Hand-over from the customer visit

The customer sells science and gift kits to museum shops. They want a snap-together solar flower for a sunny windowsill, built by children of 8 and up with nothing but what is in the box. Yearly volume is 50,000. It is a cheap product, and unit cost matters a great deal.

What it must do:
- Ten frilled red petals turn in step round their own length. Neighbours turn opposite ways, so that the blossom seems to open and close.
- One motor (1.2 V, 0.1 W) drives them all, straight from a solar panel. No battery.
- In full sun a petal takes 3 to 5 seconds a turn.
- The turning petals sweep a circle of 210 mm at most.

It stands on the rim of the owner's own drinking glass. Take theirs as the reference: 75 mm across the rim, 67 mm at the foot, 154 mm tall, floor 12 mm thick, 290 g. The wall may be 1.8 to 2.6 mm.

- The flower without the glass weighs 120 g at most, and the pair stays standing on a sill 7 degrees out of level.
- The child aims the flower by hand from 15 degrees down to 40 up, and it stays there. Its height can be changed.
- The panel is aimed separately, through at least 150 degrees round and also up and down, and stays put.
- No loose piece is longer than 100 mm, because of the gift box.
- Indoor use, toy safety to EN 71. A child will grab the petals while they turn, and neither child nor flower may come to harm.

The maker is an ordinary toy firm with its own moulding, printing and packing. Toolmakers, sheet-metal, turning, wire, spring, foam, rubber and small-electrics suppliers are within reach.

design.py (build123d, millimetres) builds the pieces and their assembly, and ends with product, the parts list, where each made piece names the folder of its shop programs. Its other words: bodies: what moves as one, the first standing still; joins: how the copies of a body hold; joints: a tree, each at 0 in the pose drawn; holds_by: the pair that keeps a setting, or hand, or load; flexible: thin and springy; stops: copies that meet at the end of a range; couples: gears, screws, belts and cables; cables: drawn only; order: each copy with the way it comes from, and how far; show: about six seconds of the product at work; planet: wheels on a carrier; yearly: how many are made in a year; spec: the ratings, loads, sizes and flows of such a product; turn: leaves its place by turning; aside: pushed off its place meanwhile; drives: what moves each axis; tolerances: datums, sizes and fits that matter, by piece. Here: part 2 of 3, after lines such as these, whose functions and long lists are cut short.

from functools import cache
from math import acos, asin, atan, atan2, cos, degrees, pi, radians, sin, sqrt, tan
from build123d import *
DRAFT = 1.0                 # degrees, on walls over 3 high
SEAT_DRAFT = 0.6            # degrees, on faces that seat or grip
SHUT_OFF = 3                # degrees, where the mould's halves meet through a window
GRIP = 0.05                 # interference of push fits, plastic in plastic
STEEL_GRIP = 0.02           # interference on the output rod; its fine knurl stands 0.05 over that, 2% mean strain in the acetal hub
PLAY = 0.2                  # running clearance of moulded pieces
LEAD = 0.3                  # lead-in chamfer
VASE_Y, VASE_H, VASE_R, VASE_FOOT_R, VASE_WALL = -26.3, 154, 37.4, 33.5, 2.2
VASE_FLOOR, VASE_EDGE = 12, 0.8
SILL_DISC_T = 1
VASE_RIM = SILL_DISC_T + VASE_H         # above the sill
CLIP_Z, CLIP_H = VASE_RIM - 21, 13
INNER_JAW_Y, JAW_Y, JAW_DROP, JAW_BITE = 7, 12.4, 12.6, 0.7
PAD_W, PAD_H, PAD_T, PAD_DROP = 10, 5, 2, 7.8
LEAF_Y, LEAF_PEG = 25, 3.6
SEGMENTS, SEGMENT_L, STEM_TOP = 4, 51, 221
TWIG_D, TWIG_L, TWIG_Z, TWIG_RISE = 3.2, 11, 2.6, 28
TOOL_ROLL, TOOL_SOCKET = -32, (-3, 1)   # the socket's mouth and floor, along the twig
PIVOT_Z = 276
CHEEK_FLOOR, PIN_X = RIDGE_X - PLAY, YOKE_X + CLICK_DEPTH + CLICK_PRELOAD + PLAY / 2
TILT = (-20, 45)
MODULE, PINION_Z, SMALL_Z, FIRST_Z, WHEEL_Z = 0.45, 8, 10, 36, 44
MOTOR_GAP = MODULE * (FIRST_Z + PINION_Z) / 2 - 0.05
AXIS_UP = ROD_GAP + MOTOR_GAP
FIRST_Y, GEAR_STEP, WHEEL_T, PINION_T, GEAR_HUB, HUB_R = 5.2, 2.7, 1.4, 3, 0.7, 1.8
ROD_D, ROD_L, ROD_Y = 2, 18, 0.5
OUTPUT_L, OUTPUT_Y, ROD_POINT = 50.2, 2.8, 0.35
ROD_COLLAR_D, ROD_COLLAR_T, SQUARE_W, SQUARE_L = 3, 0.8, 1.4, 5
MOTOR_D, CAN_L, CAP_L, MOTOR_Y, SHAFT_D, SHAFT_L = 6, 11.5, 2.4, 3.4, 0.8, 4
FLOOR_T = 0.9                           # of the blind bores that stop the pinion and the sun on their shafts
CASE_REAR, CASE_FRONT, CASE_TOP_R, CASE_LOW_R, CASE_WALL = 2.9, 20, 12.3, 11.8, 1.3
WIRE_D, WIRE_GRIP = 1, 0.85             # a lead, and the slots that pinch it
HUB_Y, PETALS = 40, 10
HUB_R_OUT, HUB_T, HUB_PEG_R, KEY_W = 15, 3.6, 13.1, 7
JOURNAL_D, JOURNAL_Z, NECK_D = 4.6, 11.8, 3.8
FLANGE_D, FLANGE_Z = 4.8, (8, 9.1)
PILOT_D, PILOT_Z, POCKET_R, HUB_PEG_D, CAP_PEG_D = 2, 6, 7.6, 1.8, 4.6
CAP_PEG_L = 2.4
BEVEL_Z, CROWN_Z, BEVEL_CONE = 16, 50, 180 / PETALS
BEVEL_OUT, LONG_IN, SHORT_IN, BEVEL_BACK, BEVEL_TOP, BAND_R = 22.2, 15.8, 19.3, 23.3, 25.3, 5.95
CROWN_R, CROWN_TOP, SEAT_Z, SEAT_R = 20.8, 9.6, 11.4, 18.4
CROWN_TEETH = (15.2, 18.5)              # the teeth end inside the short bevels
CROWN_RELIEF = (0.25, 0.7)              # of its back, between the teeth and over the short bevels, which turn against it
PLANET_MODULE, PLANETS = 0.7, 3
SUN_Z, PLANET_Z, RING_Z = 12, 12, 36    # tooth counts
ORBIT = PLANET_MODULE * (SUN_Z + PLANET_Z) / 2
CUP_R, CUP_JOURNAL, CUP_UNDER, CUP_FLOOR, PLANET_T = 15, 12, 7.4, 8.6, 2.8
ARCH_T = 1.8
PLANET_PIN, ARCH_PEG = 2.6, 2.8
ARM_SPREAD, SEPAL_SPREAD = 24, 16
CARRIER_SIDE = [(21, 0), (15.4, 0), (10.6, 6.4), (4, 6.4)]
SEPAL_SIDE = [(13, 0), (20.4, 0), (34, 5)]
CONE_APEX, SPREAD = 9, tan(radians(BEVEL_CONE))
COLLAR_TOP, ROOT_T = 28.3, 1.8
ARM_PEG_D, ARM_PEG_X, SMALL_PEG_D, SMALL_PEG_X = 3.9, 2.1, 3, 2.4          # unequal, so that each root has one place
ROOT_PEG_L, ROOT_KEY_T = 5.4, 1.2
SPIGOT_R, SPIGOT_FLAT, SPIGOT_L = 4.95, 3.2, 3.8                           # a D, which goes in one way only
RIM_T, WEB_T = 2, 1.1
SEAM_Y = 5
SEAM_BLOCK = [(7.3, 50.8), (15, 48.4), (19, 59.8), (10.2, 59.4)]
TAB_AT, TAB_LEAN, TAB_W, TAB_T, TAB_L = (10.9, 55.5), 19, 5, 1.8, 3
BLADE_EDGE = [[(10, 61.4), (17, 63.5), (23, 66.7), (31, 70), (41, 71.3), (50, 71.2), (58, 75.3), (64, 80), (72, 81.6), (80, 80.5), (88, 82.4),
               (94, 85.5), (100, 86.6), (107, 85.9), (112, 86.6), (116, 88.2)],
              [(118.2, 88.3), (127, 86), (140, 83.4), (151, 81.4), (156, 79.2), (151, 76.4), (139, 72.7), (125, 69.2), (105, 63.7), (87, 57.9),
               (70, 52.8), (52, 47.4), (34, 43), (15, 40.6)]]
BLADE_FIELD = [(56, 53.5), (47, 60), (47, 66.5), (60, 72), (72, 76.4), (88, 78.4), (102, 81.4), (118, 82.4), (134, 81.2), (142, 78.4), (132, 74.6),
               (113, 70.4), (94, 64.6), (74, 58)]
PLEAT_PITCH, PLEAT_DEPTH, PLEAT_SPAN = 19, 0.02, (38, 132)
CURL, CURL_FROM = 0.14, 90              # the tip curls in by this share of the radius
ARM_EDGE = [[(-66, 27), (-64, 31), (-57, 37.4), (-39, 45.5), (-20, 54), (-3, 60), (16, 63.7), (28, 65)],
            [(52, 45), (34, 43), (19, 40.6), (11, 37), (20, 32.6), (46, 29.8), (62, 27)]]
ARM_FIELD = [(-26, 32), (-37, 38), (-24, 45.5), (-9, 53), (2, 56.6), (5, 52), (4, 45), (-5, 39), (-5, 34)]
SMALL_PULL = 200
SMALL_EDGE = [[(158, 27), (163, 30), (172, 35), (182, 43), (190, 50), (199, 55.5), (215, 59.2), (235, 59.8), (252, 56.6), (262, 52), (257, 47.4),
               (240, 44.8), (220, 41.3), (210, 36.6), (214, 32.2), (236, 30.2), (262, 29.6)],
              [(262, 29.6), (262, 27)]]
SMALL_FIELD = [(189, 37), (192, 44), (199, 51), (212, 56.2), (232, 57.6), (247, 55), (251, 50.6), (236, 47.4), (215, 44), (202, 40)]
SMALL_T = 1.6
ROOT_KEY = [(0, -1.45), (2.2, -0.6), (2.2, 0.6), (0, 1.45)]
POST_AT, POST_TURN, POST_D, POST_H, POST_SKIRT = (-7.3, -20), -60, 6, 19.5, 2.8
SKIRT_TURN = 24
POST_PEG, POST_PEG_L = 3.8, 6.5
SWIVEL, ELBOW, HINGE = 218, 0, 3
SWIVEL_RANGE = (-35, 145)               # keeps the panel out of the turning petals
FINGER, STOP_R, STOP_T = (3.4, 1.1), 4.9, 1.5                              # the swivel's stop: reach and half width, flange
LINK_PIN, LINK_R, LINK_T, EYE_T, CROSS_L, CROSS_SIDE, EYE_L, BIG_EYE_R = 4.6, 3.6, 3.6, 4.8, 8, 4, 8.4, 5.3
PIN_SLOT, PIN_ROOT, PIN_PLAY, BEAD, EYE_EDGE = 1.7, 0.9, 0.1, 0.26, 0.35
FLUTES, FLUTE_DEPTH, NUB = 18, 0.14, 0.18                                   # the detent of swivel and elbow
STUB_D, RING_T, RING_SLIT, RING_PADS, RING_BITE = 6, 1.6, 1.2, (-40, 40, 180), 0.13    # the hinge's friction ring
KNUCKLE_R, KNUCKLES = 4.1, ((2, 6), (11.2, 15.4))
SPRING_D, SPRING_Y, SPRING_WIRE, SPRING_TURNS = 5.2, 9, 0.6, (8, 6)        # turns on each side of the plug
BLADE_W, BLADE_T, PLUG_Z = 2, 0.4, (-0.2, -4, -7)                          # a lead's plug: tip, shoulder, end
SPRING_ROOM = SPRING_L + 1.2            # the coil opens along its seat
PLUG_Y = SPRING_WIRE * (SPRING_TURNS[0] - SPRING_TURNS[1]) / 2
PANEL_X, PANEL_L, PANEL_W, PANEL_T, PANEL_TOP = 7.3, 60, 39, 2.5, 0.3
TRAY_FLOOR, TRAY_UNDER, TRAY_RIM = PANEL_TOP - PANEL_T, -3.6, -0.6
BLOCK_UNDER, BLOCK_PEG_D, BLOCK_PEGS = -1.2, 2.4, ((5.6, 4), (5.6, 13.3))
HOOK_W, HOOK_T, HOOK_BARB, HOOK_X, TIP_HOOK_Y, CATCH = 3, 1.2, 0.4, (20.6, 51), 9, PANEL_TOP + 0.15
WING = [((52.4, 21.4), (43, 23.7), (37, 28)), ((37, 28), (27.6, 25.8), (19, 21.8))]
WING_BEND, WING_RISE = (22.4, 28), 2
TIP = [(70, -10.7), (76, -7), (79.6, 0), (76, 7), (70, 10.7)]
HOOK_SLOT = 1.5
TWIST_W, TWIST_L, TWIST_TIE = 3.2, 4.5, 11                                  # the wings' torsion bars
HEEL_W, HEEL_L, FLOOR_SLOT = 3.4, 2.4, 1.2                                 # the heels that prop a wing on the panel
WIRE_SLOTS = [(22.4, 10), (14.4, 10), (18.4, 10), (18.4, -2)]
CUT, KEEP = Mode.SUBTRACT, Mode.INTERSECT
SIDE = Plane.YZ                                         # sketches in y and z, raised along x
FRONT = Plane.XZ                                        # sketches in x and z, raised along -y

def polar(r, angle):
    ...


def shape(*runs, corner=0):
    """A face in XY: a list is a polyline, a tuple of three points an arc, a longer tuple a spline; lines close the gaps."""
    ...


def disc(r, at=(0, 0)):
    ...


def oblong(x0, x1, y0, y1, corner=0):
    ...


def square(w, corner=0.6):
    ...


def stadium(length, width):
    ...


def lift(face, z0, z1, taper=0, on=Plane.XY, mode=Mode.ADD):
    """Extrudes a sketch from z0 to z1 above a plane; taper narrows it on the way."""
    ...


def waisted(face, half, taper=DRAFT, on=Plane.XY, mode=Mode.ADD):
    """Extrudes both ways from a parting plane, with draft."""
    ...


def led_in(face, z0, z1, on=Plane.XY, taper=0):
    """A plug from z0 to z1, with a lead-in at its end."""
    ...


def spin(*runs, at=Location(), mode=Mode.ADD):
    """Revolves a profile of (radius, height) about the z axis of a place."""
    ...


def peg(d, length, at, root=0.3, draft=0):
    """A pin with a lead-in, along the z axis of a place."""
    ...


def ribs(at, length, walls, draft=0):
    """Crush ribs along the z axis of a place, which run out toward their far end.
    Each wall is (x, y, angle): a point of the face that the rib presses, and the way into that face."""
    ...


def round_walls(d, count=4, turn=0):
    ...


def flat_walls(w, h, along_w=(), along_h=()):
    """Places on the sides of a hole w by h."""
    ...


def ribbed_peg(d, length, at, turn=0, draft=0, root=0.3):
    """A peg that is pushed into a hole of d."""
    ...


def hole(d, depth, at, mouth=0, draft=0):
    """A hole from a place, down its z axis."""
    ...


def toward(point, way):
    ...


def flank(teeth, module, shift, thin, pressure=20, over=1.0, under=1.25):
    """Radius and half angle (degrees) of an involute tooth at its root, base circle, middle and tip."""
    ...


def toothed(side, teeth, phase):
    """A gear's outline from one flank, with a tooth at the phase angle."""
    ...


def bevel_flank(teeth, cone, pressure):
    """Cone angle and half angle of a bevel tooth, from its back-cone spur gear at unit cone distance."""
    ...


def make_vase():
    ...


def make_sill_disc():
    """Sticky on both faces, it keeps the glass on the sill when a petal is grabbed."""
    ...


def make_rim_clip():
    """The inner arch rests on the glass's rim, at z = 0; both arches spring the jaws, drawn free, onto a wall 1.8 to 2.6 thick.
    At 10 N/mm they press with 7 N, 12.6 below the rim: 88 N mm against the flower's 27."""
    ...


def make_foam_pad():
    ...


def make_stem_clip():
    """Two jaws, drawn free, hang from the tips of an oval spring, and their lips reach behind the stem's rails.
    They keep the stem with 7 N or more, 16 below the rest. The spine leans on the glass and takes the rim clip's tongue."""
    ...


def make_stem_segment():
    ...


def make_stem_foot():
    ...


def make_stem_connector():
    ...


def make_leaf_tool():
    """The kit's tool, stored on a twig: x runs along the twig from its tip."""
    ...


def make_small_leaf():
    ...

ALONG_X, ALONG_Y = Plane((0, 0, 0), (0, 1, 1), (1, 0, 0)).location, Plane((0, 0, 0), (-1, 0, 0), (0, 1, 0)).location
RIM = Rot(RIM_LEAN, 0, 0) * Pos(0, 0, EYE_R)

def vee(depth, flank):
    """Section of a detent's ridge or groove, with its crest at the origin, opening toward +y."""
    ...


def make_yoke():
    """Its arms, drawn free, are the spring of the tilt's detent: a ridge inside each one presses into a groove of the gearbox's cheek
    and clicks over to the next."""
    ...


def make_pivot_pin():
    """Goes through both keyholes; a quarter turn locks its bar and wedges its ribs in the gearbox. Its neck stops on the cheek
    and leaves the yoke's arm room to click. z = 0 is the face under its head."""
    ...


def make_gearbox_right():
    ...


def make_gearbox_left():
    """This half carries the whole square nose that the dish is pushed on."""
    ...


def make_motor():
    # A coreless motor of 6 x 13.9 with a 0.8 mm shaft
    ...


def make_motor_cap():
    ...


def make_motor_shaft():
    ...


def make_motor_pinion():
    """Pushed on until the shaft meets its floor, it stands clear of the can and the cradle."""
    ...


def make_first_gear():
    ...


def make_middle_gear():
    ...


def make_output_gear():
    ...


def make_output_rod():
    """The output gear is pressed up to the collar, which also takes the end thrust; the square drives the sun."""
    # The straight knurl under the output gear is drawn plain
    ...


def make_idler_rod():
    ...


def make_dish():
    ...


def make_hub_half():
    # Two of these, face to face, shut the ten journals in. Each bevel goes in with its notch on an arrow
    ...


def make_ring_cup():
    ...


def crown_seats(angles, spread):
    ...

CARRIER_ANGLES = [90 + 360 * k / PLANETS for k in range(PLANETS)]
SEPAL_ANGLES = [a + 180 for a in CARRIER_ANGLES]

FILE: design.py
def make_crown_ring():
    """Runs round the ring cup. Its teeth face back and reach only the long bevels."""
    cone = degrees(atan2(CROWN_Z, BEVEL_Z))
    pressure = degrees(acos(cos(radians(20)) * sin(radians(BEVEL_CONE)) / cos(radians(cone))))
    side = bevel_flank(CROWN_Z, cone, pressure)
    inner, outer = CROWN_TEETH
    rise = 1 / tan(radians(side[0][0]))
    back = lambda r, relief: (r, r * rise + relief)
    between, beyond = CROWN_RELIEF
    bore, wall, low, high = CUP_JOURNAL + PLAY / 2 + 0.05, inner + 0.3, HUB_T + PLAY, CUP_UNDER - PLAY

    def tooth(x):
        at = lambda tilt, half: (x * tan(radians(half)), x / cos(radians(half)) / tan(radians(tilt)))
        right, left = [at(*p) for p in side], [at(t, -a) for t, a in side[::-1]]
        return SIDE.offset(x) * shape(tuple(right), tuple(left), [(y, z + between + 0.3) for y, z in (left[-1], right[0])])

    with BuildPart() as crown:
        spin([(bore + LEAD, low), (wall - 0.8, low), (wall, low + 0.8), back(wall, between), back(outer + 0.1, between),
              back(outer + 0.2, beyond), back(CROWN_R, beyond), (CROWN_R, CROWN_TOP - 0.4), (CROWN_R - 0.4, CROWN_TOP),
              (CUP_R + 0.35, CROWN_TOP), (CUP_R + 0.25, high), (bore + LEAD, high), (bore, high - LEAD), (bore, low + LEAD)])
        with PolarLocations(CROWN_R, CROWN_Z):          # the tooth gaps run out through the rim
            add(Solid.extrude(shape([(-1.1, -0.3), (0.3, -0.85), (0.3, 0.85), (-1.1, 0.3)]), (0, 0, SEAT_Z)), mode=CUT)
        with PolarLocations(0, CROWN_Z, 180 / CROWN_Z):
            add(Solid.make_loft([tooth(x).outer_wire() for x in (inner, outer)], True))
        for angles, spread in ((CARRIER_ANGLES, ARM_SPREAD), (SEPAL_ANGLES, SEPAL_SPREAD)):
            for at in crown_seats(angles, spread):
                lift(disc(ARCH_PEG / 2 + 0.95, at), CROWN_TOP - 1, SEAT_Z)
                hole(ARCH_PEG, 2.55, Pos(*at, SEAT_Z), PLAY)
    return crown.part


def make_sun_gear():
    """Pushed on the rod's square by a finger, down to its floor."""
    depth = PLANET_T + CAP_PEG_L - FLOOR_T
    with BuildPart() as gear:
        lift(toothed(flank(SUN_Z, PLANET_MODULE, 0, 0.12, over=0.95), SUN_Z, 90), 0, PLANET_T)
        ribbed_peg(CAP_PEG_D, CAP_PEG_L, Pos(0, 0, PLANET_T))
        lift(square(SQUARE_W - STEEL_GRIP, 0), 0, depth, mode=CUT)
        lift(square(SQUARE_W + 2 * LEAD, 0), 0, LEAD + 0.1, 45, mode=CUT)
        ribs(toward((0, 0, depth), (0, 0, -1)), depth - LEAD, [(x, y, a + 180) for x, y, a in round_walls(SQUARE_W, 2)])
    return gear.part


def make_sun_cap():
    bore = CAP_PEG_D / 2
    with BuildPart() as cap:
        spin([(bore + PLAY, 0), (3.4, 0), (3.6, 2)], ((3.6, 2), (2.7, 4.2), (0.6, 5.3)), [(0, 5.3), (0, 3.5), (1.4, 3.5), (bore, 2.4), (bore, PLAY)])
    return cap.part


def make_planet():
    with BuildPart() as gear:
        lift(toothed(flank(PLANET_Z, PLANET_MODULE, 0, 0.12, over=0.95), PLANET_Z, 180 / PLANET_Z), 0, PLANET_T)
        hole(PLANET_PIN + PLAY, PLANET_T + 1, Pos(0, 0, PLANET_T), LEAD)
    return gear.part


def ramp(side, low, high):
    """A band over an arch's side view, from low to high above it."""
    return shape([(x, z + low) for x, z in side], [(x, z + high) for x, z in side[::-1]])


def make_carrier_arch():
    """Stands on the crown ring, leans in over the ring cup and carries one planet."""
    shoulder = CUP_FLOOR + PLANET_T + PLAY + 0.3 - SEAT_Z       # clear of the planet wherever the crown ring floats
    with BuildPart() as arch:
        waisted(ramp(CARRIER_SIDE, 0, ARCH_T), 12, 0, FRONT)
        lift(shape(((18.9, -6.4), (18.4, -9.2), (15.6, -9.4)), ((15.6, -9.4), (12.2, -5.2), (ORBIT, -2.7)),
                   ((ORBIT, -2.7), (ORBIT - 2.7, 0), (ORBIT, 2.7)), ((ORBIT, 2.7), (12.2, 5.2), (15.6, 9.4)),
                   ((15.6, 9.4), (18.4, 9.2), (18.9, 6.4)), [(16.6, 4.6)], ((12.8, 1.3), (12.2, 0), (12.8, -1.3)), [(16.6, -4.6)]), -1, 12, mode=KEEP)
        top = CARRIER_SIDE[-1][1] + ARCH_T
        spin([(0, shoulder), (1.75, shoulder), (1.9, top)], ((1.9, top), (1.4, top + 0.7), (0.5, top + 1)), [(0, top + 1)], at=Pos(ORBIT, 0))
        peg(PLANET_PIN, PLANET_T, toward((ORBIT, 0, shoulder), (0, 0, -1)))
        for at in crown_seats([0], ARM_SPREAD):
            ribbed_peg(ARCH_PEG, 2.4, toward((*at, 0), (0, 0, -1)))
    return arch.part


def make_sepal():
    with BuildPart() as sepal:
        waisted(ramp(SEPAL_SIDE, 0, ARCH_T), 12, 0, FRONT)
        lift(shape(((16.2, -3.6), (15.8, -5.8), (17.4, -7.3)), ((17.4, -7.3), (24.6, -5.8), (31.8, -1.5)), ((31.8, -1.5), (32.6, 0), (31.8, 1.5)),
                   ((31.8, 1.5), (24.6, 5.8), (17.4, 7.3)),
                   ((17.4, 7.3), (15.8, 5.8), (16.2, 3.6)), [(18, 3)], ((22.6, 3.4), (26.4, 0), (22.6, -3.4)), [(18, -3)]), -1, 12, mode=KEEP)
        for at in crown_seats([0], SEPAL_SPREAD):
            ribbed_peg(ARCH_PEG, 2.4, toward((*at, 0), (0, 0, -1)))
    return sepal.part


# ---------------------------------------------------------------- petal rotor (z outward along its axis, y toward the flower's face)

def spigot(extra=0):
    r, flat = SPIGOT_R + extra / 2, SPIGOT_FLAT + extra / 2
    x = sqrt(r * r - flat * flat)
    return shape(((-x, flat), (0, -r), (x, flat)), corner=1)


def bevel(start, phase, turn):
    """All ten pitch cones meet at the hub's centre, so each gear rolls on both neighbours. The oval flange enters the hub
    only upright, which with the notch puts the gear in step; turn is that of its collar."""
    side = bevel_flank(BEVEL_Z, BEVEL_CONE, 20)
    root = tan(radians(side[0][0]))
    section = lambda z, size: Pos(0, 0, z) * toothed([(size * tan(radians(t)), a) for t, a in side], BEVEL_Z, phase)
    nose = HUB_R_OUT + 0.15
    with BuildPart() as gear:
        loft([section(start, start), section(BEVEL_OUT, BEVEL_OUT), section(BEVEL_BACK, BEVEL_OUT * 0.8)], ruled=True)
        spin([(0, FLANGE_Z[1]), (NECK_D / 2, FLANGE_Z[1]), (NECK_D / 2, JOURNAL_Z - LEAD), (JOURNAL_D / 2, JOURNAL_Z), (JOURNAL_D / 2, nose),
              (nose * root - 0.9, nose), (start * root - 0.5, start), (BAND_R - 0.3, BEVEL_OUT), (BAND_R, BEVEL_OUT + 0.3), (BAND_R, BEVEL_TOP),
              (0, BEVEL_TOP)])
        led_in(Rot(0, 0, 90) * stadium(FLANGE_D, NECK_D + GRIP), *FLANGE_Z[::-1])
        peg(PILOT_D, FLANGE_Z[0] - PILOT_Z, toward((0, 0, FLANGE_Z[0]), (0, 0, -1)))     # a second bearing, for the petal's overhang
        lift(Rot(0, 0, turn) * spigot(), BEVEL_TOP, BEVEL_TOP - SPIGOT_L - PLAY, SEAT_DRAFT, mode=CUT)
        spin([(0, nose + 1.6), (1.7, nose + 1.6), (SPIGOT_FLAT - 0.2, BEVEL_TOP - 2), (0, BEVEL_TOP - 2)], mode=CUT)
        lift(Pos(0, BAND_R - 0.35) * vee(1, 55), BEVEL_BACK + 0.3, BEVEL_TOP, mode=CUT)   # timing notch: all ten face the front together
    return gear.part


def make_long_bevel():
    return bevel(LONG_IN, 0, 180)


def make_short_bevel():
    return bevel(SHORT_IN, 180 / BEVEL_Z, 0)


def make_collar():
    with BuildPart() as collar:
        spin([(0, BEVEL_TOP), (BAND_R, BEVEL_TOP), (cone_r(COLLAR_TOP), COLLAR_TOP), (0, COLLAR_TOP)])
        led_in(spigot(GRIP), BEVEL_TOP, BEVEL_TOP - SPIGOT_L, taper=SEAT_DRAFT)
        walls = [(x, -SPIGOT_FLAT, -90) for x in (-2.6, 2.6)] + [(*polar(SPIGOT_R, a), a) for a in (0, 60, 120, 180)]
        ribs(Pos(0, 0, BEVEL_TOP) * Rot(180, 0, 0), SPIGOT_L - LEAD, walls, SEAT_DRAFT)
        hole(ARM_PEG_D, ROOT_PEG_L + LEAD, Pos(ARM_PEG_X, 0, COLLAR_TOP), PLAY, SEAT_DRAFT)
        hole(SMALL_PEG_D, ROOT_PEG_L + LEAD, Pos(-SMALL_PEG_X, 0, COLLAR_TOP), PLAY, SEAT_DRAFT)
    return collar.part


def cone_r(z):
    return (z - CONE_APEX) * SPREAD


def cone(wall=0, start=COLLAR_TOP, end=110):
    with BuildPart() as solid:
        spin([(0, start), (cone_r(start) - wall, start), (cone_r(end) - wall, end), (0, end)])
    return solid.part


def curled(angle):
    return 1 - CURL * (max(angle - CURL_FROM, 0) / (180 - CURL_FROM)) ** 1.5


def pleated(wall=0):
    """The cone of the large blade, with pleats that fan out from its apex."""
    def ripple(a):
        fade = min(max(min(a - PLEAT_SPAN[0], PLEAT_SPAN[1] - a) / 14, 0), 1)
        turn = 2 * pi * a / PLEAT_PITCH
        return curled(a) + PLEAT_DEPTH * fade * (sin(turn) + 0.3 * sin(2 * turn))
    angles = range(0, 181, 3)
    wires = []
    for z in (25, 110):
        edge = Edge.make_spline([Vector(*polar(cone_r(z) * ripple(a) - wall, a), z) for a in angles], parameters=list(angles))
        wires.append(Wire([edge, Edge.make_line(edge @ 1, edge @ 0)]))
    return Solid.make_loft(wires, True)


def fan(runs, pull, eye, lean, behind):
    """Cuts an outline out of the cone along rays that close in behind it, which gives its edge draft.
    pull: the angle that the mould opens toward; eye, lean: the outline's middle line; behind: where the rays meet, across and along it."""
    def seen(a, z, height):
        depth, across = polar(cone_r(z) * curled(a), a - pull)
        p = Vector(across - eye[0], z - eye[1]).rotate(Axis.Z, lean)
        p = Vector(p.X * (height + behind[0]) / (depth + behind[0]), p.Y * (height + behind[1]) / (depth + behind[1])).rotate(Axis.Z, -lean)
        return Vector(height, p.X + eye[0], p.Y + eye[1]).rotate(Axis.Z, pull)
    wires = []
    for height in (-1, 30):
        edges = []
        for run, following in zip(runs, runs[1:] + runs[:1]):
            steps = [0]
            for a, b in zip(run, run[1:]):
                steps.append(steps[-1] + (seen(*a, 15) - seen(*b, 15)).length)
            edges.append(Edge.make_spline([seen(*p, height) for p in run], parameters=steps, periodic=False))
            if run[-1] != following[0]:
                edges.append(Edge.make_line(seen(*run[-1], height), seen(*following[0], height)))
        wires.append(Wire(edges))
    return Solid.make_loft(wires, True)


def field(points, pull, wall):
    """The sunk field inside a rim, as a prism along the pull."""
    flat = [Vector(0, polar(cone_r(z) * curled(a) - wall, a - pull)[1], z).rotate(Axis.Z, pull) for a, z in points]
    return Solid.extrude(Face(Wire([Edge.make_spline(flat, periodic=True)])), (*polar(30, pull), 0))


SEAM = Plane(Pos(0, SEAM_Y + SEAM_BLOCK[0][0] * tan(radians(SEAT_DRAFT))) * Rot(0, 0, -SEAT_DRAFT) * FRONT.location)     # the arm's drafted face
TAB = Pos(*TAB_AT) * Rot(0, 0, 90 - TAB_LEAN)


def tab(extra=0):
    return TAB * stadium(TAB_W + extra, TAB_T + extra)


@cache
def make_large_blade_right():
    with BuildPart() as room:
        add(pleated(WEB_T))
        add(field(BLADE_FIELD, 90, RIM_T), mode=KEEP)
        add(pleated(RIM_T))
        lift(shape(SEAM_BLOCK), 1 - SEAM_Y, -16, -DRAFT, FRONT, CUT)
    with BuildPart() as blade:
        add(pleated())
        add(fan(BLADE_EDGE, 90, (-3, 68), 0, (20, 20)), mode=KEEP)
        add(room.part, mode=CUT)
        lift(oblong(-30, 30, 20, 100), 5, -SEAM_Y, on=FRONT, mode=CUT)
        lift(tab(), -SEAM_Y, -SEAM_Y - TAB_L, on=FRONT, mode=CUT)
    return blade.part


def root(side, height=ROOT_T):
    """The half-round foot that an arm or a small blade stands on."""
    rise = 8 * tan(radians(DRAFT))
    return Solid.extrude(FRONT.offset(8) * shape([(0, COLLAR_TOP), (side * 8, COLLAR_TOP), (side * 8, COLLAR_TOP + height + rise),
            (0, COLLAR_TOP + height)]), (0, 16, 0))


@cache
def make_arm_right():
    floor = COLLAR_TOP + ROOT_T
    with BuildPart() as room:
        add(cone(WEB_T, floor))
        add(field(ARM_FIELD, 0, RIM_T), mode=KEEP)
        add(cone(RIM_T, floor))
        add(root(1), mode=CUT)
        lift(shape(SEAM_BLOCK), 1.8, -1, on=SEAM, mode=CUT)
    with BuildPart() as outline:
        add(fan(ARM_EDGE, 0, (-0.6, 42), 11, (5, 80)))
        add(root(1))
        add(root(-1, 3), mode=CUT)
    with BuildPart() as arm:
        add(cone())
        add(outline.part, mode=KEEP)
        add(room.part, mode=CUT)
        lift(oblong(0, 30, 38, 70), 0, -15, on=SEAM, mode=CUT)
        lift(shape([(ARM_PEG_X + 0.5, COLLAR_TOP), (8, COLLAR_TOP), (8, COLLAR_TOP + 0.07)]), -8, 8, on=FRONT, mode=CUT)
        led_in(tab(GRIP), 0.5 - SEAM_Y, 0.1 - SEAM_Y - TAB_L, FRONT)
        ribs(FRONT.offset(-SEAM_Y).location * TAB * Rot(180, 0, 0), TAB_L - LEAD, flat_walls(TAB_W, TAB_T, [-1.3, 1.3]))
        ribbed_peg(ARM_PEG_D, ROOT_PEG_L, toward((ARM_PEG_X, 0, COLLAR_TOP), (0, 0, -1)), 45, SEAT_DRAFT)
        lift(shape([(x * 1.04, y * 1.1) for x, y in ROOT_KEY]), floor - ROOT_KEY_T - 0.05, floor + 0.1, mode=CUT)
    return arm.part


SMALL_TURN = Rot(0, 0, -SMALL_PULL)     # the small blade lies with its mould's pull along x


@cache
def make_small_blade_right():
    floor = COLLAR_TOP + ROOT_T
    turned = lambda points: [(a - SMALL_PULL, z) for a, z in points]
    with BuildPart() as room:
        add(cone(WEB_T - 0.1, floor))
        add(field(turned(SMALL_FIELD), 0, SMALL_T), mode=KEEP)
        add(cone(SMALL_T, floor))
        add(SMALL_TURN * root(-1), mode=CUT)
    with BuildPart() as outline:
        add(fan([turned(run) for run in SMALL_EDGE], 0, (1.4, 48), 11, (6, 60)))
        add(SMALL_TURN * root(-1))
        add(SMALL_TURN * root(1, 3), mode=CUT)
    with BuildPart() as blade:
        add(cone())
        add(outline.part, mode=KEEP)
        add(room.part, mode=CUT)
        lift(SMALL_TURN * shape(ROOT_KEY), floor - ROOT_KEY_T, floor)
        ribbed_peg(SMALL_PEG_D, ROOT_PEG_L, toward((*polar(SMALL_PEG_X, 180 - SMALL_PULL), COLLAR_TOP), (0, 0, -1)), draft=SEAT_DRAFT)
    return blade.part


def mirrored(part, plane=Plane.YZ):
    with BuildPart() as other:
        add(part)
        mirror(about=plane, mode=Mode.REPLACE)
    return other.part


def make_large_blade_left():
    return mirrored(make_large_blade_right())


def make_arm_left():
    return mirrored(make_arm_right())


def make_small_blade_left():
    return mirrored(make_small_blade_right())


# ---------------------------------------------------------------- panel arm

def split_pin(at):
    """Two prongs that spring along x. Each has a nub that clicks in the eye's flutes, and a bead behind the eye.
    The bead goes in at 1.5% strain; a click takes about 40 N mm, against the panel's 7."""
    r, top = (LINK_PIN - PIN_PLAY) / 2, EYE_T + 0.1
    lift(disc(r), -0.3, top - BEAD, on=Plane(at))
    nub = Rot(0, 0, 90) * vee(0.5, 45)
    for side in (1, -1):
        spin([(0, top - BEAD), (r - BEAD - 0.05, top - BEAD), (r, top), (r - 0.4, top + 0.6), (0, top + 0.6)], at=at * Pos(side * BEAD, 0))
        crest = ((r - 0.05, top - 3), ((LINK_PIN + NUB) / 2, top - 2.4), (LINK_PIN / 2 + NUB, top))        # follows the bent prong
        wires = [Pos(x, 0, z) * nub.outer_wire() for x, z in crest]
        add(at * Rot(0, 0, 90 - side * 90) * Solid.make_loft(wires, True))
    slot = oblong(-PIN_SLOT / 2, PIN_SLOT / 2, -PIN_ROOT, top + 2, 0.6)
    waisted(slot, STOP_R + 0.5, -SEAT_DRAFT, Plane(at * FRONT.location), CUT)


def roller(r, thickness, at=Location()):
    """A disc with broken edges."""
    half = thickness / 2
    spin([(0, -half), (r - EYE_EDGE, -half), (r, EYE_EDGE - half), (r, half - EYE_EDGE), (r - EYE_EDGE, half), (0, half)], at=at)


def eye(phase, at=Location()):
    """Takes a split pin; one of its flutes lies at the phase angle."""
    half, r = EYE_T / 2, LINK_PIN / 2
    roller(LINK_R, EYE_T, at)
    spin([(0, -half), (r + EYE_EDGE, -half), (r, EYE_EDGE - half), (r, half - EYE_EDGE), (r + EYE_EDGE, half), (0, half)], at=at, mode=CUT)
    flute = Solid.extrude(Pos(r + FLUTE_DEPTH, 0, -half) * Rot(0, 0, 90) * vee(FLUTE_DEPTH + 0.05, 45), (0, 0, EYE_T))
    add([at * Rot(0, 0, phase + 360 * k / FLUTES) * flute for k in range(FLUTES)], mode=CUT)


def skirt_slot():
    with BuildPart() as slot:
        lift(Rot(0, 0, SKIRT_TURN) * oblong(-4, 4, -POST_PEG / 2 - 0.1, POST_PEG / 2 + PLAY), 0, -POST_SKIRT)
    return slot.part


POST_SHOULDER = POST_H + LINK_T / 2 - EYE_T - 0.05


def make_swivel_post():
    """Plugs on the yoke's rim, which its skirt straddles. The cross link's finger meets the ends of its flange."""
    reach, half = FINGER
    first, last = (Vector(reach, way * half).rotate(Axis.Z, SWIVEL + end - POST_TURN) for way, end in zip((-1, 1), SWIVEL_RANGE))
    top = POST_SHOULDER - 0.1
    with BuildPart() as flange:
        spin([(0, top), (STOP_R, top - PLAY), (STOP_R, top - STOP_T), (0, top - STOP_T - 0.6)])
        lift(shape([(0, 0), (2 * last.X, 2 * last.Y), (-6, 6), (-6, first.Y + 0.05), (first.X, first.Y), (0, first.Y - 0.04)]), 0, POST_H, mode=KEEP)
    with BuildPart() as post:
        lift(disc(POST_D / 2 + 0.2), -POST_SKIRT, POST_SHOULDER, SEAT_DRAFT)
        add(flange.part)
        split_pin(Pos(0, 0, POST_SHOULDER) * Rot(0, 0, 90))
        add(skirt_slot(), mode=CUT)
        spin([(0, -0.1), (POST_PEG / 2 + PLAY / 2, -0.1), (POST_PEG / 2, LEAD), (POST_PEG / 2, POST_PEG_L + PLAY), (1.3, POST_SHOULDER - 2.6),
              (0, POST_SHOULDER - 2.6)], mode=CUT)
    return post.part


def make_cross_link():
    face, drop = EYE_T / 2 + 0.05 - CROSS_SIDE, (EYE_T - LINK_T) / 2
    across = FRONT.offset(-face).location * Pos(CROSS_L, 0)
    reach, half = FINGER
    flare = tuple(Vector(reach, -half) + Vector(polar(1.6, 180 + POST_TURN - SWIVEL - SWIVEL_RANGE[0])))[:2]        # lies flat on the flange's end
    with BuildPart() as link:
        waisted(oblong(2, CROSS_L + 3.2, face + 0.5, 1.3), 0.7, 0)
        waisted(oblong(2, CROSS_L, face + 0.1, 0.4), LINK_T / 2 - 0.1, 0)
        lift(shape([(reach, half), (reach, -half), flare, (STOP_R, -half), (STOP_R, half)]), 0, POST_SHOULDER - POST_H - STOP_T, SEAT_DRAFT)
        eye(POST_TURN + 90 - SWIVEL, Pos(0, 0, -drop))
        spin([(0, 0), (3.3, 0), (3.3, -1.3), (2.7, -1.9), (0, -2.1)], at=across)
        lift(shape([(face + 1, -3.1), (1.2, -2.6), (2, -1.2), (2, 1.2), (1.2, 2.6), (face + 1, 3.1)]), CROSS_L - 0.6, CROSS_L + 0.6, on=SIDE)
        split_pin(across)
    return link.part


def make_eye_link():
    """The large eye is a slit spring ring, drawn free, whose three pads press on the hinge's stubs with 5 N each:
    18 N mm, against the panel's 6."""
    big, bore = Pos(EYE_L, 0), STUB_D / 2 - RING_BITE
    half = LINK_T / 2
    with BuildPart() as link:
        waisted(oblong(2.8, EYE_L - 3.2, -2.2, 2.2), half - EYE_EDGE, 0)
        roller(BIG_EYE_R, LINK_T, big)
        eye(-ELBOW)
        waisted(big * disc(BIG_EYE_R - RING_T), half, -SEAT_DRAFT, mode=CUT)
        for angle in RING_PADS:
            waisted(big * Rot(0, 0, angle) * shape([(bore - PLAY, -0.7), (BIG_EYE_R - 1, -1.4), (BIG_EYE_R - 1, 1.4), (bore - PLAY, 0.7)]), half, 0)
        spin([(0, -half), (bore + EYE_EDGE, -half), (bore, EYE_EDGE - half), (bore, half - EYE_EDGE), (bore + EYE_EDGE, half), (0, half)], at=big,
             mode=CUT)
        waisted(big * oblong(bore, BIG_EYE_R + 1, -RING_SLIT / 2, RING_SLIT / 2), half, -SEAT_DRAFT, mode=CUT)
    return link.part


def knuckles(side, up):
    """Half barrels on one side of the hinge, above (up = 1) or below it."""
    for y0, y1 in KNUCKLES:
        with BuildPart() as half:
            spin([(0, side * y0), (KNUCKLE_R, side * y0), (KNUCKLE_R, side * y1), (0, side * y1)], at=ALONG_Y)
            lift(oblong(-5, 5, side * y0, side * y1), 0, up * 5, SEAT_DRAFT, mode=KEEP)
        yield half.part


def spring_seat(side):
    hole(SPRING_D + PLAY, SPRING_ROOM, toward((0, side * (SPRING_Y + SPRING_ROOM / 2), 0), (0, side, 0)))


@cache
def make_hinge_block_near():
    (inner, _), (_, outer) = KNUCKLES
    with BuildPart() as block:
        add(list(knuckles(1, 1)))
        lift(oblong(KNUCKLE_R - 0.8, PANEL_X - PLAY, inner, outer), 0, PANEL_TOP + 0.3)
        lift(oblong(KNUCKLE_R + 0.1, PANEL_X - PLAY, inner, outer), 0, BLOCK_UNDER)
        lift(oblong(4.2, 6.4, KNUCKLES[0][1] + PLAY, KNUCKLES[1][0] - PLAY), 0.2, 1, mode=CUT)
        for y0, y1 in KNUCKLES:
            lift(shape([(3, 0.3), (6.2, 0.3), (6.2, 0.6), (3, 2.4)]), -y0 - 0.1, 0.1 - y1, on=FRONT)       # blends each knuckle into the plate
        peg(STUB_D, inner - 0.1, toward((0, inner, 0), (0, -1, 0)), 0.1)
        lift(oblong(-KNUCKLE_R, KNUCKLE_R, inner - 0.05, inner + 0.2), 0, -KNUCKLE_R, mode=CUT)      # clears the holder's knuckle
        spring_seat(1)
        for x, y in BLOCK_PEGS:
            ribbed_peg(BLOCK_PEG_D, 2.3, toward((x, y, BLOCK_UNDER), (0, 0, -1)))
    return block.part


def make_hinge_block_far():
    return mirrored(make_hinge_block_near(), Plane.XZ)


def hooks():
    """Places of the six hooks on the panel's edge, with x pointing away from it."""
    edge = PANEL_W / 2 + PLAY
    return [Pos(x, side * edge) * Rot(0, 0, side * 90) for x in HOOK_X for side in (1, -1)] + [Pos(PANEL_X + PANEL_L + PLAY, side * TIP_HOOK_Y)
            for side in (1, -1)]


@cache
def hook():
    """The panel's end is tucked under those at the tip; those on the wings rock aside as it is pressed down."""
    with BuildPart() as post:
        lift(shape([(0, TRAY_FLOOR - 0.2), (HOOK_T + 0.1, TRAY_FLOOR - 0.2), (HOOK_T, CATCH + 0.8), (HOOK_T - 0.4, CATCH + 1.2), (-0.1, CATCH + 1.2),
                    (-HOOK_BARB - PLAY, CATCH + 0.4), (-HOOK_BARB - PLAY, CATCH), (0, CATCH)]), -HOOK_W, HOOK_W, on=FRONT)
        lift(oblong(-2, 2, -HOOK_W / 2, HOOK_W / 2), TRAY_FLOOR - 0.2, CATCH + 2, DRAFT, mode=KEEP)
    return post.part


@cache
def hook_window():
    """Under each barb the floor is open, so that it needs no side core."""
    with BuildPart() as window:
        lift(oblong(-1.6, 0.22, -HOOK_W / 2 - 0.35, HOOK_W / 2 + 0.35), TRAY_UNDER, CATCH, SHUT_OFF)
    return window.part


def wing_line(side, z):
    """A wing's section at the height z: it curls up toward its tip."""
    start, end = WING_BEND
    return tuple((side * (start + (end - start) * f), z + WING_RISE * f * f) for f in (0, 0.5, 1.05))


def wing(side):
    edge = PANEL_W / 2 + PLAY
    outline = shape(*(tuple((x, side * y) for x, y in run) for run in WING), [(HOOK_X[0], side * edge), (HOOK_X[1], side * edge)])
    with BuildPart() as leaf:
        lift(outline.fillet_2d(2, [outline.vertices().sort_by(lambda v: abs(v.Y))[-1]]), TRAY_UNDER, TRAY_FLOOR + 2 * WING_RISE)
        lift(shape(wing_line(side, TRAY_UNDER), wing_line(side, TRAY_FLOOR)[::-1], [(0, TRAY_FLOOR), (0, TRAY_UNDER)]), 0, PANEL_L, on=SIDE, mode=KEEP)
    return leaf.part

def make_leaf_holder():
    edge, end = PANEL_W / 2 + PLAY, PANEL_X + PANEL_L + PLAY
    (inner, _), (_, outer) = KNUCKLES
    wide, beside = edge + 1.6, HOOK_W / 2 + HOOK_SLOT + 0.1
    middle, reach, bar = sum(HOOK_X) / 2, TWIST_TIE / 2 + TWIST_L, PANEL_W / 2 - TWIST_W
    with BuildPart() as tray:
        lift(shape([(KNUCKLE_R - 1, -wide + 3)], ((KNUCKLE_R - 1, -wide + 3), (KNUCKLE_R - 0.1, -wide + 0.9), (KNUCKLE_R + 2, -wide)),
                   ((end - 2, -wide), (end + 2.8, -wide + 2.8), (end + 4.8, -12)),
                   ((end + 4.8, 12), (end + 2.8, wide - 2.8), (end - 2, wide)),
                   ((KNUCKLE_R + 2, wide), (KNUCKLE_R - 0.1, wide - 0.9), (KNUCKLE_R - 1, wide - 3))), TRAY_UNDER, TRAY_RIM)
        fillet(tray.edges().group_by(Axis.Z)[-1].filter_by(lambda e: e.center().X > KNUCKLE_R - 0.9), 0.8)
        lift(oblong(PANEL_X - PLAY, end, -edge, edge), TRAY_FLOOR, 1, mode=CUT)
        lift(oblong(0, PANEL_X, -outer - 0.1, outer + 0.1), BLOCK_UNDER, 1, mode=CUT)
        lift(oblong(HOOK_X[0] - 3, HOOK_X[1] + 3, -30, 30), TRAY_FLOOR, 1, mode=CUT)
        lift(oblong(end - 1, 90, -TIP_HOOK_Y - 2.8, TIP_HOOK_Y + 2.8), TRAY_FLOOR, 1, mode=CUT)
        lift(shape(tuple(TIP)), TRAY_UNDER, TRAY_FLOOR)
        lift(oblong(end - 0.6, end + 0.8, 3.4 - TIP_HOOK_Y, TIP_HOOK_Y - 3.4), TRAY_UNDER, 0, mode=CUT)
        for side in (1, -1):
            add(wing(side))
            # Each wing rocks on two torsion bars while the panel goes in. After that its heels bear on the panel, and it takes 8 N to unlatch.
            lift(oblong(middle - reach, middle + reach, side * (bar + TWIST_W), side * (bar + TWIST_W + FLOOR_SLOT)), TRAY_UNDER, 0, mode=CUT)
            for x, way in zip(HOOK_X, (-1, 1)):
                heel, toe = middle + way * (reach + HEEL_W / 2), bar - HEEL_L
                lift(oblong(x + way * beside, x + way * (beside - HOOK_SLOT), side * bar, side * 30), TRAY_UNDER, 0, mode=CUT)
                lift(oblong(x + way * beside, middle + way * TWIST_TIE / 2, side * (bar - FLOOR_SLOT), side * (bar + 0.05)), TRAY_UNDER, 0, mode=CUT)
                lift(oblong(heel - HEEL_W / 2 - FLOOR_SLOT, heel + HEEL_W / 2 + FLOOR_SLOT, side * (toe - FLOOR_SLOT), side * bar), TRAY_UNDER, 0,
                     mode=CUT)
                lift(oblong(heel - HEEL_W / 2, heel + HEEL_W / 2, side * toe, side * (bar + 0.1)), TRAY_UNDER, TRAY_FLOOR)
                lift(oblong(x + way * (HOOK_W / 2 - 0.1), middle + way * (reach + 0.1), side * (edge + 0.3), side * wide), TRAY_UNDER,
                     TRAY_UNDER - HOOK_T)       # a rib under the hook
            lift(oblong(end - 1.4, 90, side * (TIP_HOOK_Y + beside - HOOK_SLOT), side * (TIP_HOOK_Y + beside)), TRAY_UNDER, 0, mode=CUT)
            lift(oblong(28, 60, side * 2, side * 9, 3), TRAY_UNDER, 0, mode=CUT)
            add(list(knuckles(side, -1)))
            for y0, y1 in KNUCKLES:
                lift(oblong(KNUCKLE_R - 1, KNUCKLE_R, side * y0, side * y1), 0, BLOCK_UNDER - 0.1)
            spring_seat(side)
            lift(oblong(0, PANEL_X, side * SPRING_Y - 0.6, side * SPRING_Y + 0.6), TRAY_FLOOR, 0, mode=CUT)
            for x, y in BLOCK_PEGS:
                hole(BLOCK_PEG_D, 3, Pos(x, side * y, BLOCK_UNDER), PLAY)
            x, y = BLOCK_PEGS[1]        # the outer hole is a slot, which takes up the pegs' pitch
            lift(Pos(x, side * y) * Rot(0, 0, 90) * stadium(BLOCK_PEG_D + 0.4, BLOCK_PEG_D), BLOCK_UNDER, TRAY_UNDER, mode=CUT)
        lift(oblong(0, BIG_EYE_R + 0.4, -inner, inner), TRAY_UNDER, 0, mode=CUT)
        for at in hooks():
            add(at * hook())
            add(at * hook_window(), mode=CUT)
        for x, y in WIRE_SLOTS:
            for side in (1, -1):
                lift(oblong(x + side * WIRE_GRIP / 2, x + side * 2.01, y - 1.2, y + 1.2), TRAY_UNDER, TRAY_UNDER - 1.8)
    return tray.part


def make_solar_panel():
    with BuildPart() as panel:
        lift(oblong(PANEL_X, PANEL_X + PANEL_L, -PANEL_W / 2, PANEL_W / 2, 0.5), TRAY_FLOOR, PANEL_TOP)
        lift(oblong(PANEL_X + 1, PANEL_X + PANEL_L - 1, 1 - PANEL_W / 2, PANEL_W / 2 - 1, 2), PANEL_TOP, PANEL_TOP + 0.4, 45)
    return panel.part


def make_bus_bar():
    """The tinned ribbon across both cell strips, with their collector fingers."""
    middle, top = PANEL_X + PANEL_L / 2, PANEL_TOP + 0.4
    with BuildPart() as grid:
        lift(oblong(middle - 1.6, middle - 0.4, -2, 2), top, top + 0.08)
        for side in (1, -1):
            lift(oblong(middle - 2.1, middle + 0.1, side * 1.2, side * 17.6), top, top + 0.08)
            for k in range(8):
                y = side * (2.6 + 1.95 * k)
                lift(oblong(middle - 27.4, middle + 27.4, y - 0.09, y + 0.09), top, top + 0.08)
    return grid.part


def make_spring_terminal():
    """A close-wound coil, stretched by the plug's blade between two of its turns; its tail is soldered to the panel."""
    # The turns are drawn as rings
    r, gap = SPRING_D / 2, BLADE_T / 2 - 0.02
    with BuildPart() as spring:
        for way, turns in zip((-1, 1), SPRING_TURNS):
            y = lambda k: PLUG_Y + way * (gap + SPRING_WIRE * k)
            spin(*(((r - 0.2, y(k)), (r, y(k + 0.5)), (r - 0.2, y(k + 1))) for k in range(turns)), [(r - SPRING_WIRE, y(turns)), (r - SPRING_WIRE, y(0))],
                 at=ALONG_Y)
        lift(disc(SPRING_WIRE / 2 - 0.05, (0, r - SPRING_WIRE / 2)), -PLUG_Y - 0.5, -PLUG_Y + 0.5, on=FRONT)
        lift(disc(SPRING_WIRE / 2, (0, -1.7)), 1.5, PANEL_X, on=SIDE)
    return spring.part


def make_lead_plug():
    """A pointed blade, crimped on the end of each lead."""
    tip, shoulder, end = PLUG_Z
    half = BLADE_T / 2
    with BuildPart() as plug:
        lift(shape([(-half, shoulder), (half, shoulder), (half, tip - 0.8), (0.05, tip), (-0.05, tip), (-half, tip - 0.8)]), -BLADE_W / 2, BLADE_W / 2,
             on=SIDE)
        lift(disc(BLADE_W / 2 - 0.15), shoulder, end)
    return plug.part


# ---------------------------------------------------------------- places

PIVOT = Pos(0, 0, PIVOT_Z)
AXIS_Z = PIVOT_Z + AXIS_UP
IDLER_Z = PIVOT_Z + MOTOR_GAP
NODES = [STEM_TOP - SEGMENT_L * (k + 1) for k in range(SEGMENTS)]
TWIG = Pos(0, 0, NODES[0] + TWIG_Z) * Rot(0, TWIG_RISE, 0) * Rot(0, 0, 180) * Pos(TWIG_L, 0, 0)
ROTOR_ANGLES = [BEVEL_CONE * (2 * k + 1) for k in range(PETALS)]
ROTORS = [Pos(0, HUB_Y, AXIS_Z) * Rot(0, a, 0) for a in ROTOR_ANGLES]
RIGHT, LEFT = ROTORS[::2], ROTORS[1::2]
POST = PIVOT * RIM * Pos(*POST_AT, -0.05)
CROSS = POST * Pos(0, 0, POST_H) * Rot(0, 0, SWIVEL)
LINK = CROSS * Pos(CROSS_L, -CROSS_SIDE, 0) * Rot(0, ELBOW, 0)
LEAF = LINK * Pos(EYE_L, 0, 0) * Rot(0, HINGE, 0)


def ahead(y, z=AXIS_Z):
    """A place on a line along the flower axis, with its z forward and its y down."""
    return Pos(0, y, z) * Rot(-90, 0, 0)


HUB = ahead(HUB_Y)

if __name__ == "__main__":
    segment, connector, pin, middle_gear, hub_half = make_stem_segment(), make_stem_connector(), make_pivot_pin(), make_middle_gear(), make_hub_half()
    planet, arch, sepal, collar, spring = make_planet(), make_carrier_arch(), make_sepal(), make_collar(), make_spring_terminal()
    long_bevel, short_bevel, plug = make_long_bevel(), make_short_bevel(), make_lead_plug()
    arm_left, large_left, small_left = make_arm_left(), make_large_blade_left(), make_small_blade_left()
    assembly = Compound(children=[
        Pos(0, VASE_Y, SILL_DISC_T) * make_vase(),  # Vase-1
        Pos(0, VASE_Y, SILL_DISC_T) * make_sill_disc(),  # Sill disc-1
        Pos(0, 0, VASE_RIM) * make_rim_clip(),  # Rim clip-1
        Pos(0, JAW_Y, VASE_RIM - PAD_DROP) * Rot(90, 0, 0) * make_foam_pad(),  # Foam pad-1
        Pos(0, 0, CLIP_Z + CLIP_H / 2) * make_stem_clip(),  # Stem clip-1
        Pos(0, LEAF_Y, VASE_RIM + 0.5) * Rot(90, 0, 0) * make_small_leaf(),  # Small leaf-1
        *[Pos(0, 0, z) * segment for z in NODES[:-1]],  # Stem segment
        Pos(0, 0, NODES[-1]) * make_stem_foot(),  # Stem foot-1
        *[Pos(0, 0, z + SEGMENT_L) * connector for z in NODES],  # Stem connector
        TWIG * Rot(TOOL_ROLL, 0, 0) * make_leaf_tool(),  # Leaf tool-1
        PIVOT * make_yoke(),  # Yoke-1
        *[PIVOT * Rot(0, side * 90, 0) * Pos(0, 0, PIN_X) * Rot(0, 0, 90) * pin for side in (1, -1)],  # Pivot pin
        PIVOT * make_gearbox_right(),  # Gearbox right-1
        PIVOT * make_gearbox_left(),  # Gearbox left-1
        ahead(MOTOR_Y, PIVOT_Z) * make_motor(),  # Motor-1
        ahead(MOTOR_Y, PIVOT_Z) * make_motor_cap(),  # Motor cap-1
        ahead(MOTOR_Y, PIVOT_Z) * make_motor_shaft(),  # Motor shaft-1
        ahead(FIRST_Y - GEAR_HUB, PIVOT_Z) * make_motor_pinion(),  # Motor pinion-1
        ahead(ROD_Y, IDLER_Z) * make_idler_rod(),  # Idler rod-1
        ahead(FIRST_Y, IDLER_Z) * make_first_gear(),  # First gear-1
        ahead(FIRST_Y + GEAR_STEP) * middle_gear,  # Middle gear-1
        ahead(FIRST_Y + 2 * GEAR_STEP, IDLER_Z) * middle_gear,  # Middle gear-2
        ahead(FIRST_Y + 3 * GEAR_STEP) * make_output_gear(),  # Output gear-1
        ahead(OUTPUT_Y) * make_output_rod(),  # Output rod-1
        HUB * make_dish(),  # Dish-1
        HUB * Rot(180, 0, 0) * hub_half,  # Hub half-1
        HUB * hub_half,  # Hub half-2
        HUB * make_crown_ring(),  # Crown ring-1
        HUB * make_ring_cup(),  # Ring cup-1
        HUB * Pos(0, 0, CUP_FLOOR + PLAY / 2) * make_sun_gear(),  # Sun gear-1
        HUB * Pos(0, 0, CUP_FLOOR + PLANET_T + 0.4) * make_sun_cap(),  # Sun cap-1
        *[HUB * Rot(0, 0, a) * Pos(ORBIT, 0, CUP_FLOOR + PLAY / 2) * planet for a in CARRIER_ANGLES],  # Planet
        *[HUB * Rot(0, 0, a) * Pos(0, 0, SEAT_Z) * arch for a in CARRIER_ANGLES],  # Carrier arch
        *[HUB * Rot(0, 0, a) * Pos(0, 0, SEAT_Z) * sepal for a in SEPAL_ANGLES],  # Sepal
        *[place * short_bevel for place in RIGHT],  # Short bevel
        *[place * long_bevel for place in LEFT],  # Long bevel
        *[place * Rot(0, 0, 180 * (k % 2)) * collar for k, place in enumerate(ROTORS)],  # Collar
        *[place * make_arm_right() for place in RIGHT],  # Arm right
        *[place * arm_left for place in LEFT],  # Arm left
        *[place * make_large_blade_right() for place in RIGHT],  # Large blade right
        *[place * large_left for place in LEFT],  # Large blade left
        *[place * Rot(0, 0, SMALL_PULL) * make_small_blade_right() for place in RIGHT],  # Small blade right
        *[place * Rot(0, 0, -SMALL_PULL) * small_left for place in LEFT],  # Small blade left
        POST * Rot(0, 0, POST_TURN) * make_swivel_post(),  # Swivel post-1
        CROSS * make_cross_link(),  # Cross link-1
        LINK * Rot(90, 0, 0) * make_eye_link(),  # Eye link-1
        LEAF * make_hinge_block_near(),  # Hinge block near-1
        LEAF * make_hinge_block_far(),  # Hinge block far-1
        LEAF * make_leaf_holder(),  # Leaf holder-1
        LEAF * make_solar_panel(),  # Solar panel-1
        LEAF * make_bus_bar(),  # Bus bar-1
        *[LEAF * Pos(0, side * SPRING_Y, 0) * spring for side in (1, -1)],  # Spring terminal
        *[LEAF * Pos(0, side * SPRING_Y + PLUG_Y, 0) * plug for side in (1, -1)],  # Lead plug
    ])

UP, DOWN, AHEAD, BEHIND, RIGHTWARD, LEFTWARD = [0, 0, 1], [0, 0, -1], [0, 1, 0], [0, -1, 0], [1, 0, 0], [-1, 0, 0]
STAGE, PLANET_RATIO = WHEEL_Z / SMALL_Z, 1 + RING_Z / SUN_Z
AJAR = (FLANGE_D - NECK_D) / 2
UNDER_TRAY = TRAY_UNDER - WIRE_D / 2 - 0.1
SHAFTS = ["Yoke-1", "Stem segment-1", "Stem segment-2", "Stem segment-3", "Stem foot-1"]
RED, WHITE, CREAM, GREEN, ORANGE, RUST = "#e00f28 plastic", "#eceef0 plastic", "#f6dcb6 plastic", "#1f9650 plastic", "#f8961e plastic", "#f06a1e plastic"
COLOURS = {
    RED: ["Large blade right", "Large blade left", "Small blade right", "Small blade left"],
    WHITE: ["Arm right", "Arm left", "Collar"],
    CREAM: ["Yoke", "Dish", "Crown ring", "Sun gear", "Carrier arch", "Cross link", "Hinge block near", "Hinge block far"],
    GREEN: ["Stem segment", "Stem foot", "Pivot pin", "Hub half", "Planet", "Sepal", "Leaf holder"],
    ORANGE: ["Long bevel", "Short bevel", "Ring cup", "Sun cap", "Swivel post"],
    RUST: ["Leaf tool", "Small leaf", "Stem connector"],
    "clear orange plastic": ["Gearbox right", "Gearbox left"],
}
GEAR_COLOURS = {"Motor pinion": "#d8c020 plastic", "First gear": "#f0ebe4 plastic", "Middle gear": "#62b82e plastic",
                "Output gear": "#f0ebe4 plastic"}
MOTOR = "coreless solar motor 6 x 13.9, 1.2 V 0.1 W, with two leads"
PANEL = "solar panel 60 x 39, 1.2 V 0.25 W, with two spring terminals"


def made(name, material, finish):
    return {"folder": name.lower().replace(" ", "_"), "material": material, "finish": finish}


def located(pegs):
    return {"features": [{"at": list(at), "d": ARCH_PEG, "position": 0.15} for at in pegs]}


def copies(name, count):
    return [f"{name}-{k + 1}" for k in range(count)]


def rotor(k):
    """Bevel, collar, arm, large blade and small blade of rotor k."""
    hand, bevel = (("right", "Short"), ("left", "Long"))[k % 2]
    n = k // 2 + 1
    return f"{bevel} bevel-{n}", f"Collar-{k + 1}", f"Arm {hand}-{n}", f"Large blade {hand}-{n}", f"Small blade {hand}-{n}"


def point(place, *at):
    return list((place * Pos(*at)).position)


def way(place, *along):
    return list((Vector(point(place, *along)) - place.position).normalized())


def hinge(name, on, moves, at, axis=AHEAD):
    return {"name": name, "type": "hinge", "on": on, "moves": moves, "at": at, "axis": axis}


def put(what, side=None, travel=30):
    return {"put": [what] if isinstance(what, str) else what, **({"from": side, "travel": travel} if side else {})}


def group(name, *steps):
    return {"group": name, "steps": list(steps)}


def petal_steps(k):
    _, collar, arm, large, small = rotor(k)
    outward = way(ROTORS[k], 0, 0, 1)
    return [group(f"petal {k + 1}", put(collar), put(arm, outward), put(small, outward, 8), put(large, AHEAD)), put(f"@petal {k + 1}", outward, 70)]


def on_stem(at, along):
    return ["stem", point(PIVOT, *at), list(along)]


def on_panel(at, along):
    return ["panel", point(LEAF, *at), way(LEAF, *along)]


def out_of_the_head(side):
    """A lead from the motor's cap, out under the tail and through the yoke."""
    x = side * (WIRE_D / 2 + 0.1)
    return [["head", point(PIVOT, x, MOTOR_Y - CAN_L - CAP_L, 0), BEHIND], ["head", point(PIVOT, x, -15.2, -5.6), [0, -0.35, -0.94]],
            on_stem((x, -19.6, -12.6), (0, -0.7, -0.7))]


product = {
    "name": "Solar flower, kinetic toy kit",
    "yearly": 50000,
    "pieces": {
        **{name: made(name, "ABS", colour) for colour, names in COLOURS.items() for name in names},
        **{name: made(name, "acetal (POM)", colour) for name, colour in GEAR_COLOURS.items()},
        **{name: {**made(name, "ABS", GREEN), "flexible": True} for name in ("Rim clip", "Stem clip")},
        "Eye link": {**made("Eye link", "ABS", ORANGE), "flexible": True},
        "Output rod": made("Output rod", "cold-heading steel C10C", "nickel"),
        "Foam pad": made("Foam pad", "foam", "black foam"),
        "Idler rod": {"bought": "ISO2338 2x18"},
        "Vase": {"bought": "glass vase 75 x 154", "finish": "clear", "material": "glass"},      # the owner's, and no part of the kit
        "Sill disc": {"bought": "removable gel disc 65 x 1, sticky on both faces", "finish": "#eceef0 plastic", "grams": 3.5},
        "Motor": {"bought": MOTOR, "finish": "chrome", "grams": 1.6},
        "Motor cap": {"bought": MOTOR, "finish": GREEN, "grams": 0.2},
        "Motor shaft": {"bought": MOTOR, "finish": "steel", "grams": 0.05},
        "Solar panel": {"bought": PANEL, "finish": "#1c2228 plastic", "grams": 9},
        "Bus bar": {"bought": PANEL, "finish": "#70767a paint", "grams": 0.1},
        "Spring terminal": {"bought": PANEL, "finish": "steel", "grams": 0.4, "flexible": True},
        "Lead plug": {"bought": "crimp blade plug 2 x 0.4, tinned brass", "finish": "tin", "grams": 0.05},
    },
    "bodies": {
        "glass": ["Vase-1", "Sill disc-1", "Rim clip-1", "Foam pad-1", "Stem clip-1", "Small leaf-1"],
        "stem": [*copies("Stem segment", 3), *copies("Stem connector", SEGMENTS), "Stem foot-1", "Leaf tool-1", "Yoke-1", "Swivel post-1"],
        "head": ["Gearbox right-1", "Gearbox left-1", *copies("Pivot pin", 2), "Motor-1", "Motor cap-1", "Idler rod-1", "Dish-1",
                 *copies("Hub half", 2), "Ring cup-1"],
        "motor rotor": ["Motor shaft-1", "Motor pinion-1"],
        "first gear": ["First gear-1"],
        "second gear": ["Middle gear-1"],
        "third gear": ["Middle gear-2"],
        "output": ["Output rod-1", "Output gear-1", "Sun gear-1", "Sun cap-1"],
        "carrier": ["Crown ring-1", *copies("Carrier arch", PLANETS), *copies("Sepal", PLANETS)],
        **{f"planet {k + 1}": [f"Planet-{k + 1}"] for k in range(PLANETS)},
        **{f"petal {k + 1}": list(rotor(k)) for k in range(PETALS)},
        "cross link": ["Cross link-1"],
        "eye link": ["Eye link-1"],
        "panel": ["Leaf holder-1", "Hinge block near-1", "Hinge block far-1", "Solar panel-1", "Bus bar-1", *copies("Spring terminal", 2),
                  *copies("Lead plug", 2)],
    },
    "joins": [
        ["Sill disc-1", "Vase-1", "glue"],
        ["Rim clip-1", "Vase-1", "clamp"], ["Foam pad-1", "Rim clip-1", "glue"],        # the pad is self-adhesive
        ["Stem clip-1", "Rim clip-1", "press"], ["Small leaf-1", "Rim clip-1", "press"], ["Leaf tool-1", "Stem segment-1", "press"],
        *[[f"Stem connector-{k + 1}", SHAFTS[k + end], "press"] for k in range(SEGMENTS) for end in (0, 1)],
        ["Swivel post-1", "Yoke-1", "press"],
        ["Pivot pin-1", "Gearbox right-1", "press"], ["Pivot pin-2", "Gearbox left-1", "press"],
        ["Gearbox right-1", "Gearbox left-1", "press"], ["Dish-1", "Gearbox left-1", "press"],
        ["Motor pinion-1", "Motor shaft-1", "press"], ["Output gear-1", "Output rod-1", "press"], ["Sun gear-1", "Output rod-1", "press"],
        ["Sun cap-1", "Sun gear-1", "press"],
        ["Hub half-1", "Dish-1", "press"], ["Hub half-2", "Hub half-1", "press"], ["Ring cup-1", "Hub half-2", "press"],
        *[[arch, "Crown ring-1", "press"] for arch in copies("Carrier arch", PLANETS) + copies("Sepal", PLANETS)],
        *[[*pair, "press"] for bevel, collar, arm, large, small in map(rotor, range(PETALS))
          for pair in ((collar, bevel), (arm, collar), (small, collar), (large, arm))],
        ["Hinge block near-1", "Leaf holder-1", "press"], ["Hinge block far-1", "Leaf holder-1", "press"], ["Solar panel-1", "Leaf holder-1", "snap"],
        ["Bus bar-1", "Solar panel-1", "solder"], *[[f"Lead plug-{k}", f"Spring terminal-{k}", "clamp"] for k in (1, 2)],
    ],
    "joints": [
        # The stem slides from the vase's floor until a node meets the clip. Greater steps are set by clipping on another segment,
        # or by leaving one out
        {"name": "stem", "type": "slide", "on": "glass", "moves": "stem", "at": [0, 0, CLIP_Z], "axis": UP,
         "range": [SILL_DISC_T + VASE_FLOOR - NODES[-1] + PLAY, 7], "holds_by": ["Stem clip-1", "Stem segment-2"]},
        {**hinge("tilt", "stem", "head", [0, 0, PIVOT_Z], RIGHTWARD), "range": list(TILT), "holds_by": ["Gearbox right-1", "Yoke-1"]},
        hinge("bloom", "head", "carrier", [0, HUB_Y + CUP_UNDER, AXIS_Z]),
        hinge("output", "head", "output", [0, CASE_FRONT, AXIS_Z]),
        hinge("third gear", "head", "third gear", [0, FIRST_Y + 2 * GEAR_STEP, IDLER_Z]),
        hinge("second gear", "head", "second gear", [0, FIRST_Y + GEAR_STEP, AXIS_Z]),
        hinge("first gear", "head", "first gear", [0, FIRST_Y, IDLER_Z]),
        hinge("motor", "head", "motor rotor", [0, 0, PIVOT_Z]),
        *[hinge(f"planet {k + 1}", "carrier", f"planet {k + 1}", point(HUB * Rot(0, 0, a), ORBIT, 0, CUP_FLOOR + 1))
          for k, a in enumerate(CARRIER_ANGLES)],
        *[hinge(f"petal {k + 1}", "head", f"petal {k + 1}", point(place, 0, 0, HUB_PEG_R), way(place, 0, 0, 1)) for k, place in enumerate(ROTORS)],
        {**hinge("panel swivel", "stem", "cross link", point(CROSS), way(CROSS, 0, 0, 1)), "range": list(SWIVEL_RANGE),
         "holds_by": ["Swivel post-1", "Cross link-1"]},
        {**hinge("panel elbow", "cross link", "eye link", point(LINK), way(LINK, 0, 1, 0)), "range": [-125, 88],
         "holds_by": ["Cross link-1", "Eye link-1"]},
        {**hinge("panel hinge", "eye link", "panel", point(LEAF), way(LEAF, 0, 1, 0)), "range": [-153, 95],
         "holds_by": ["Hinge block near-1", "Eye link-1"]},
    ],
    "stops": [{"joint": "tilt", "at": TILT[0], "between": ["Gearbox right-1", "Yoke-1"]},
              *[{"joint": "panel swivel", "at": end, "between": ["Cross link-1", "Swivel post-1"]} for end in SWIVEL_RANGE]],
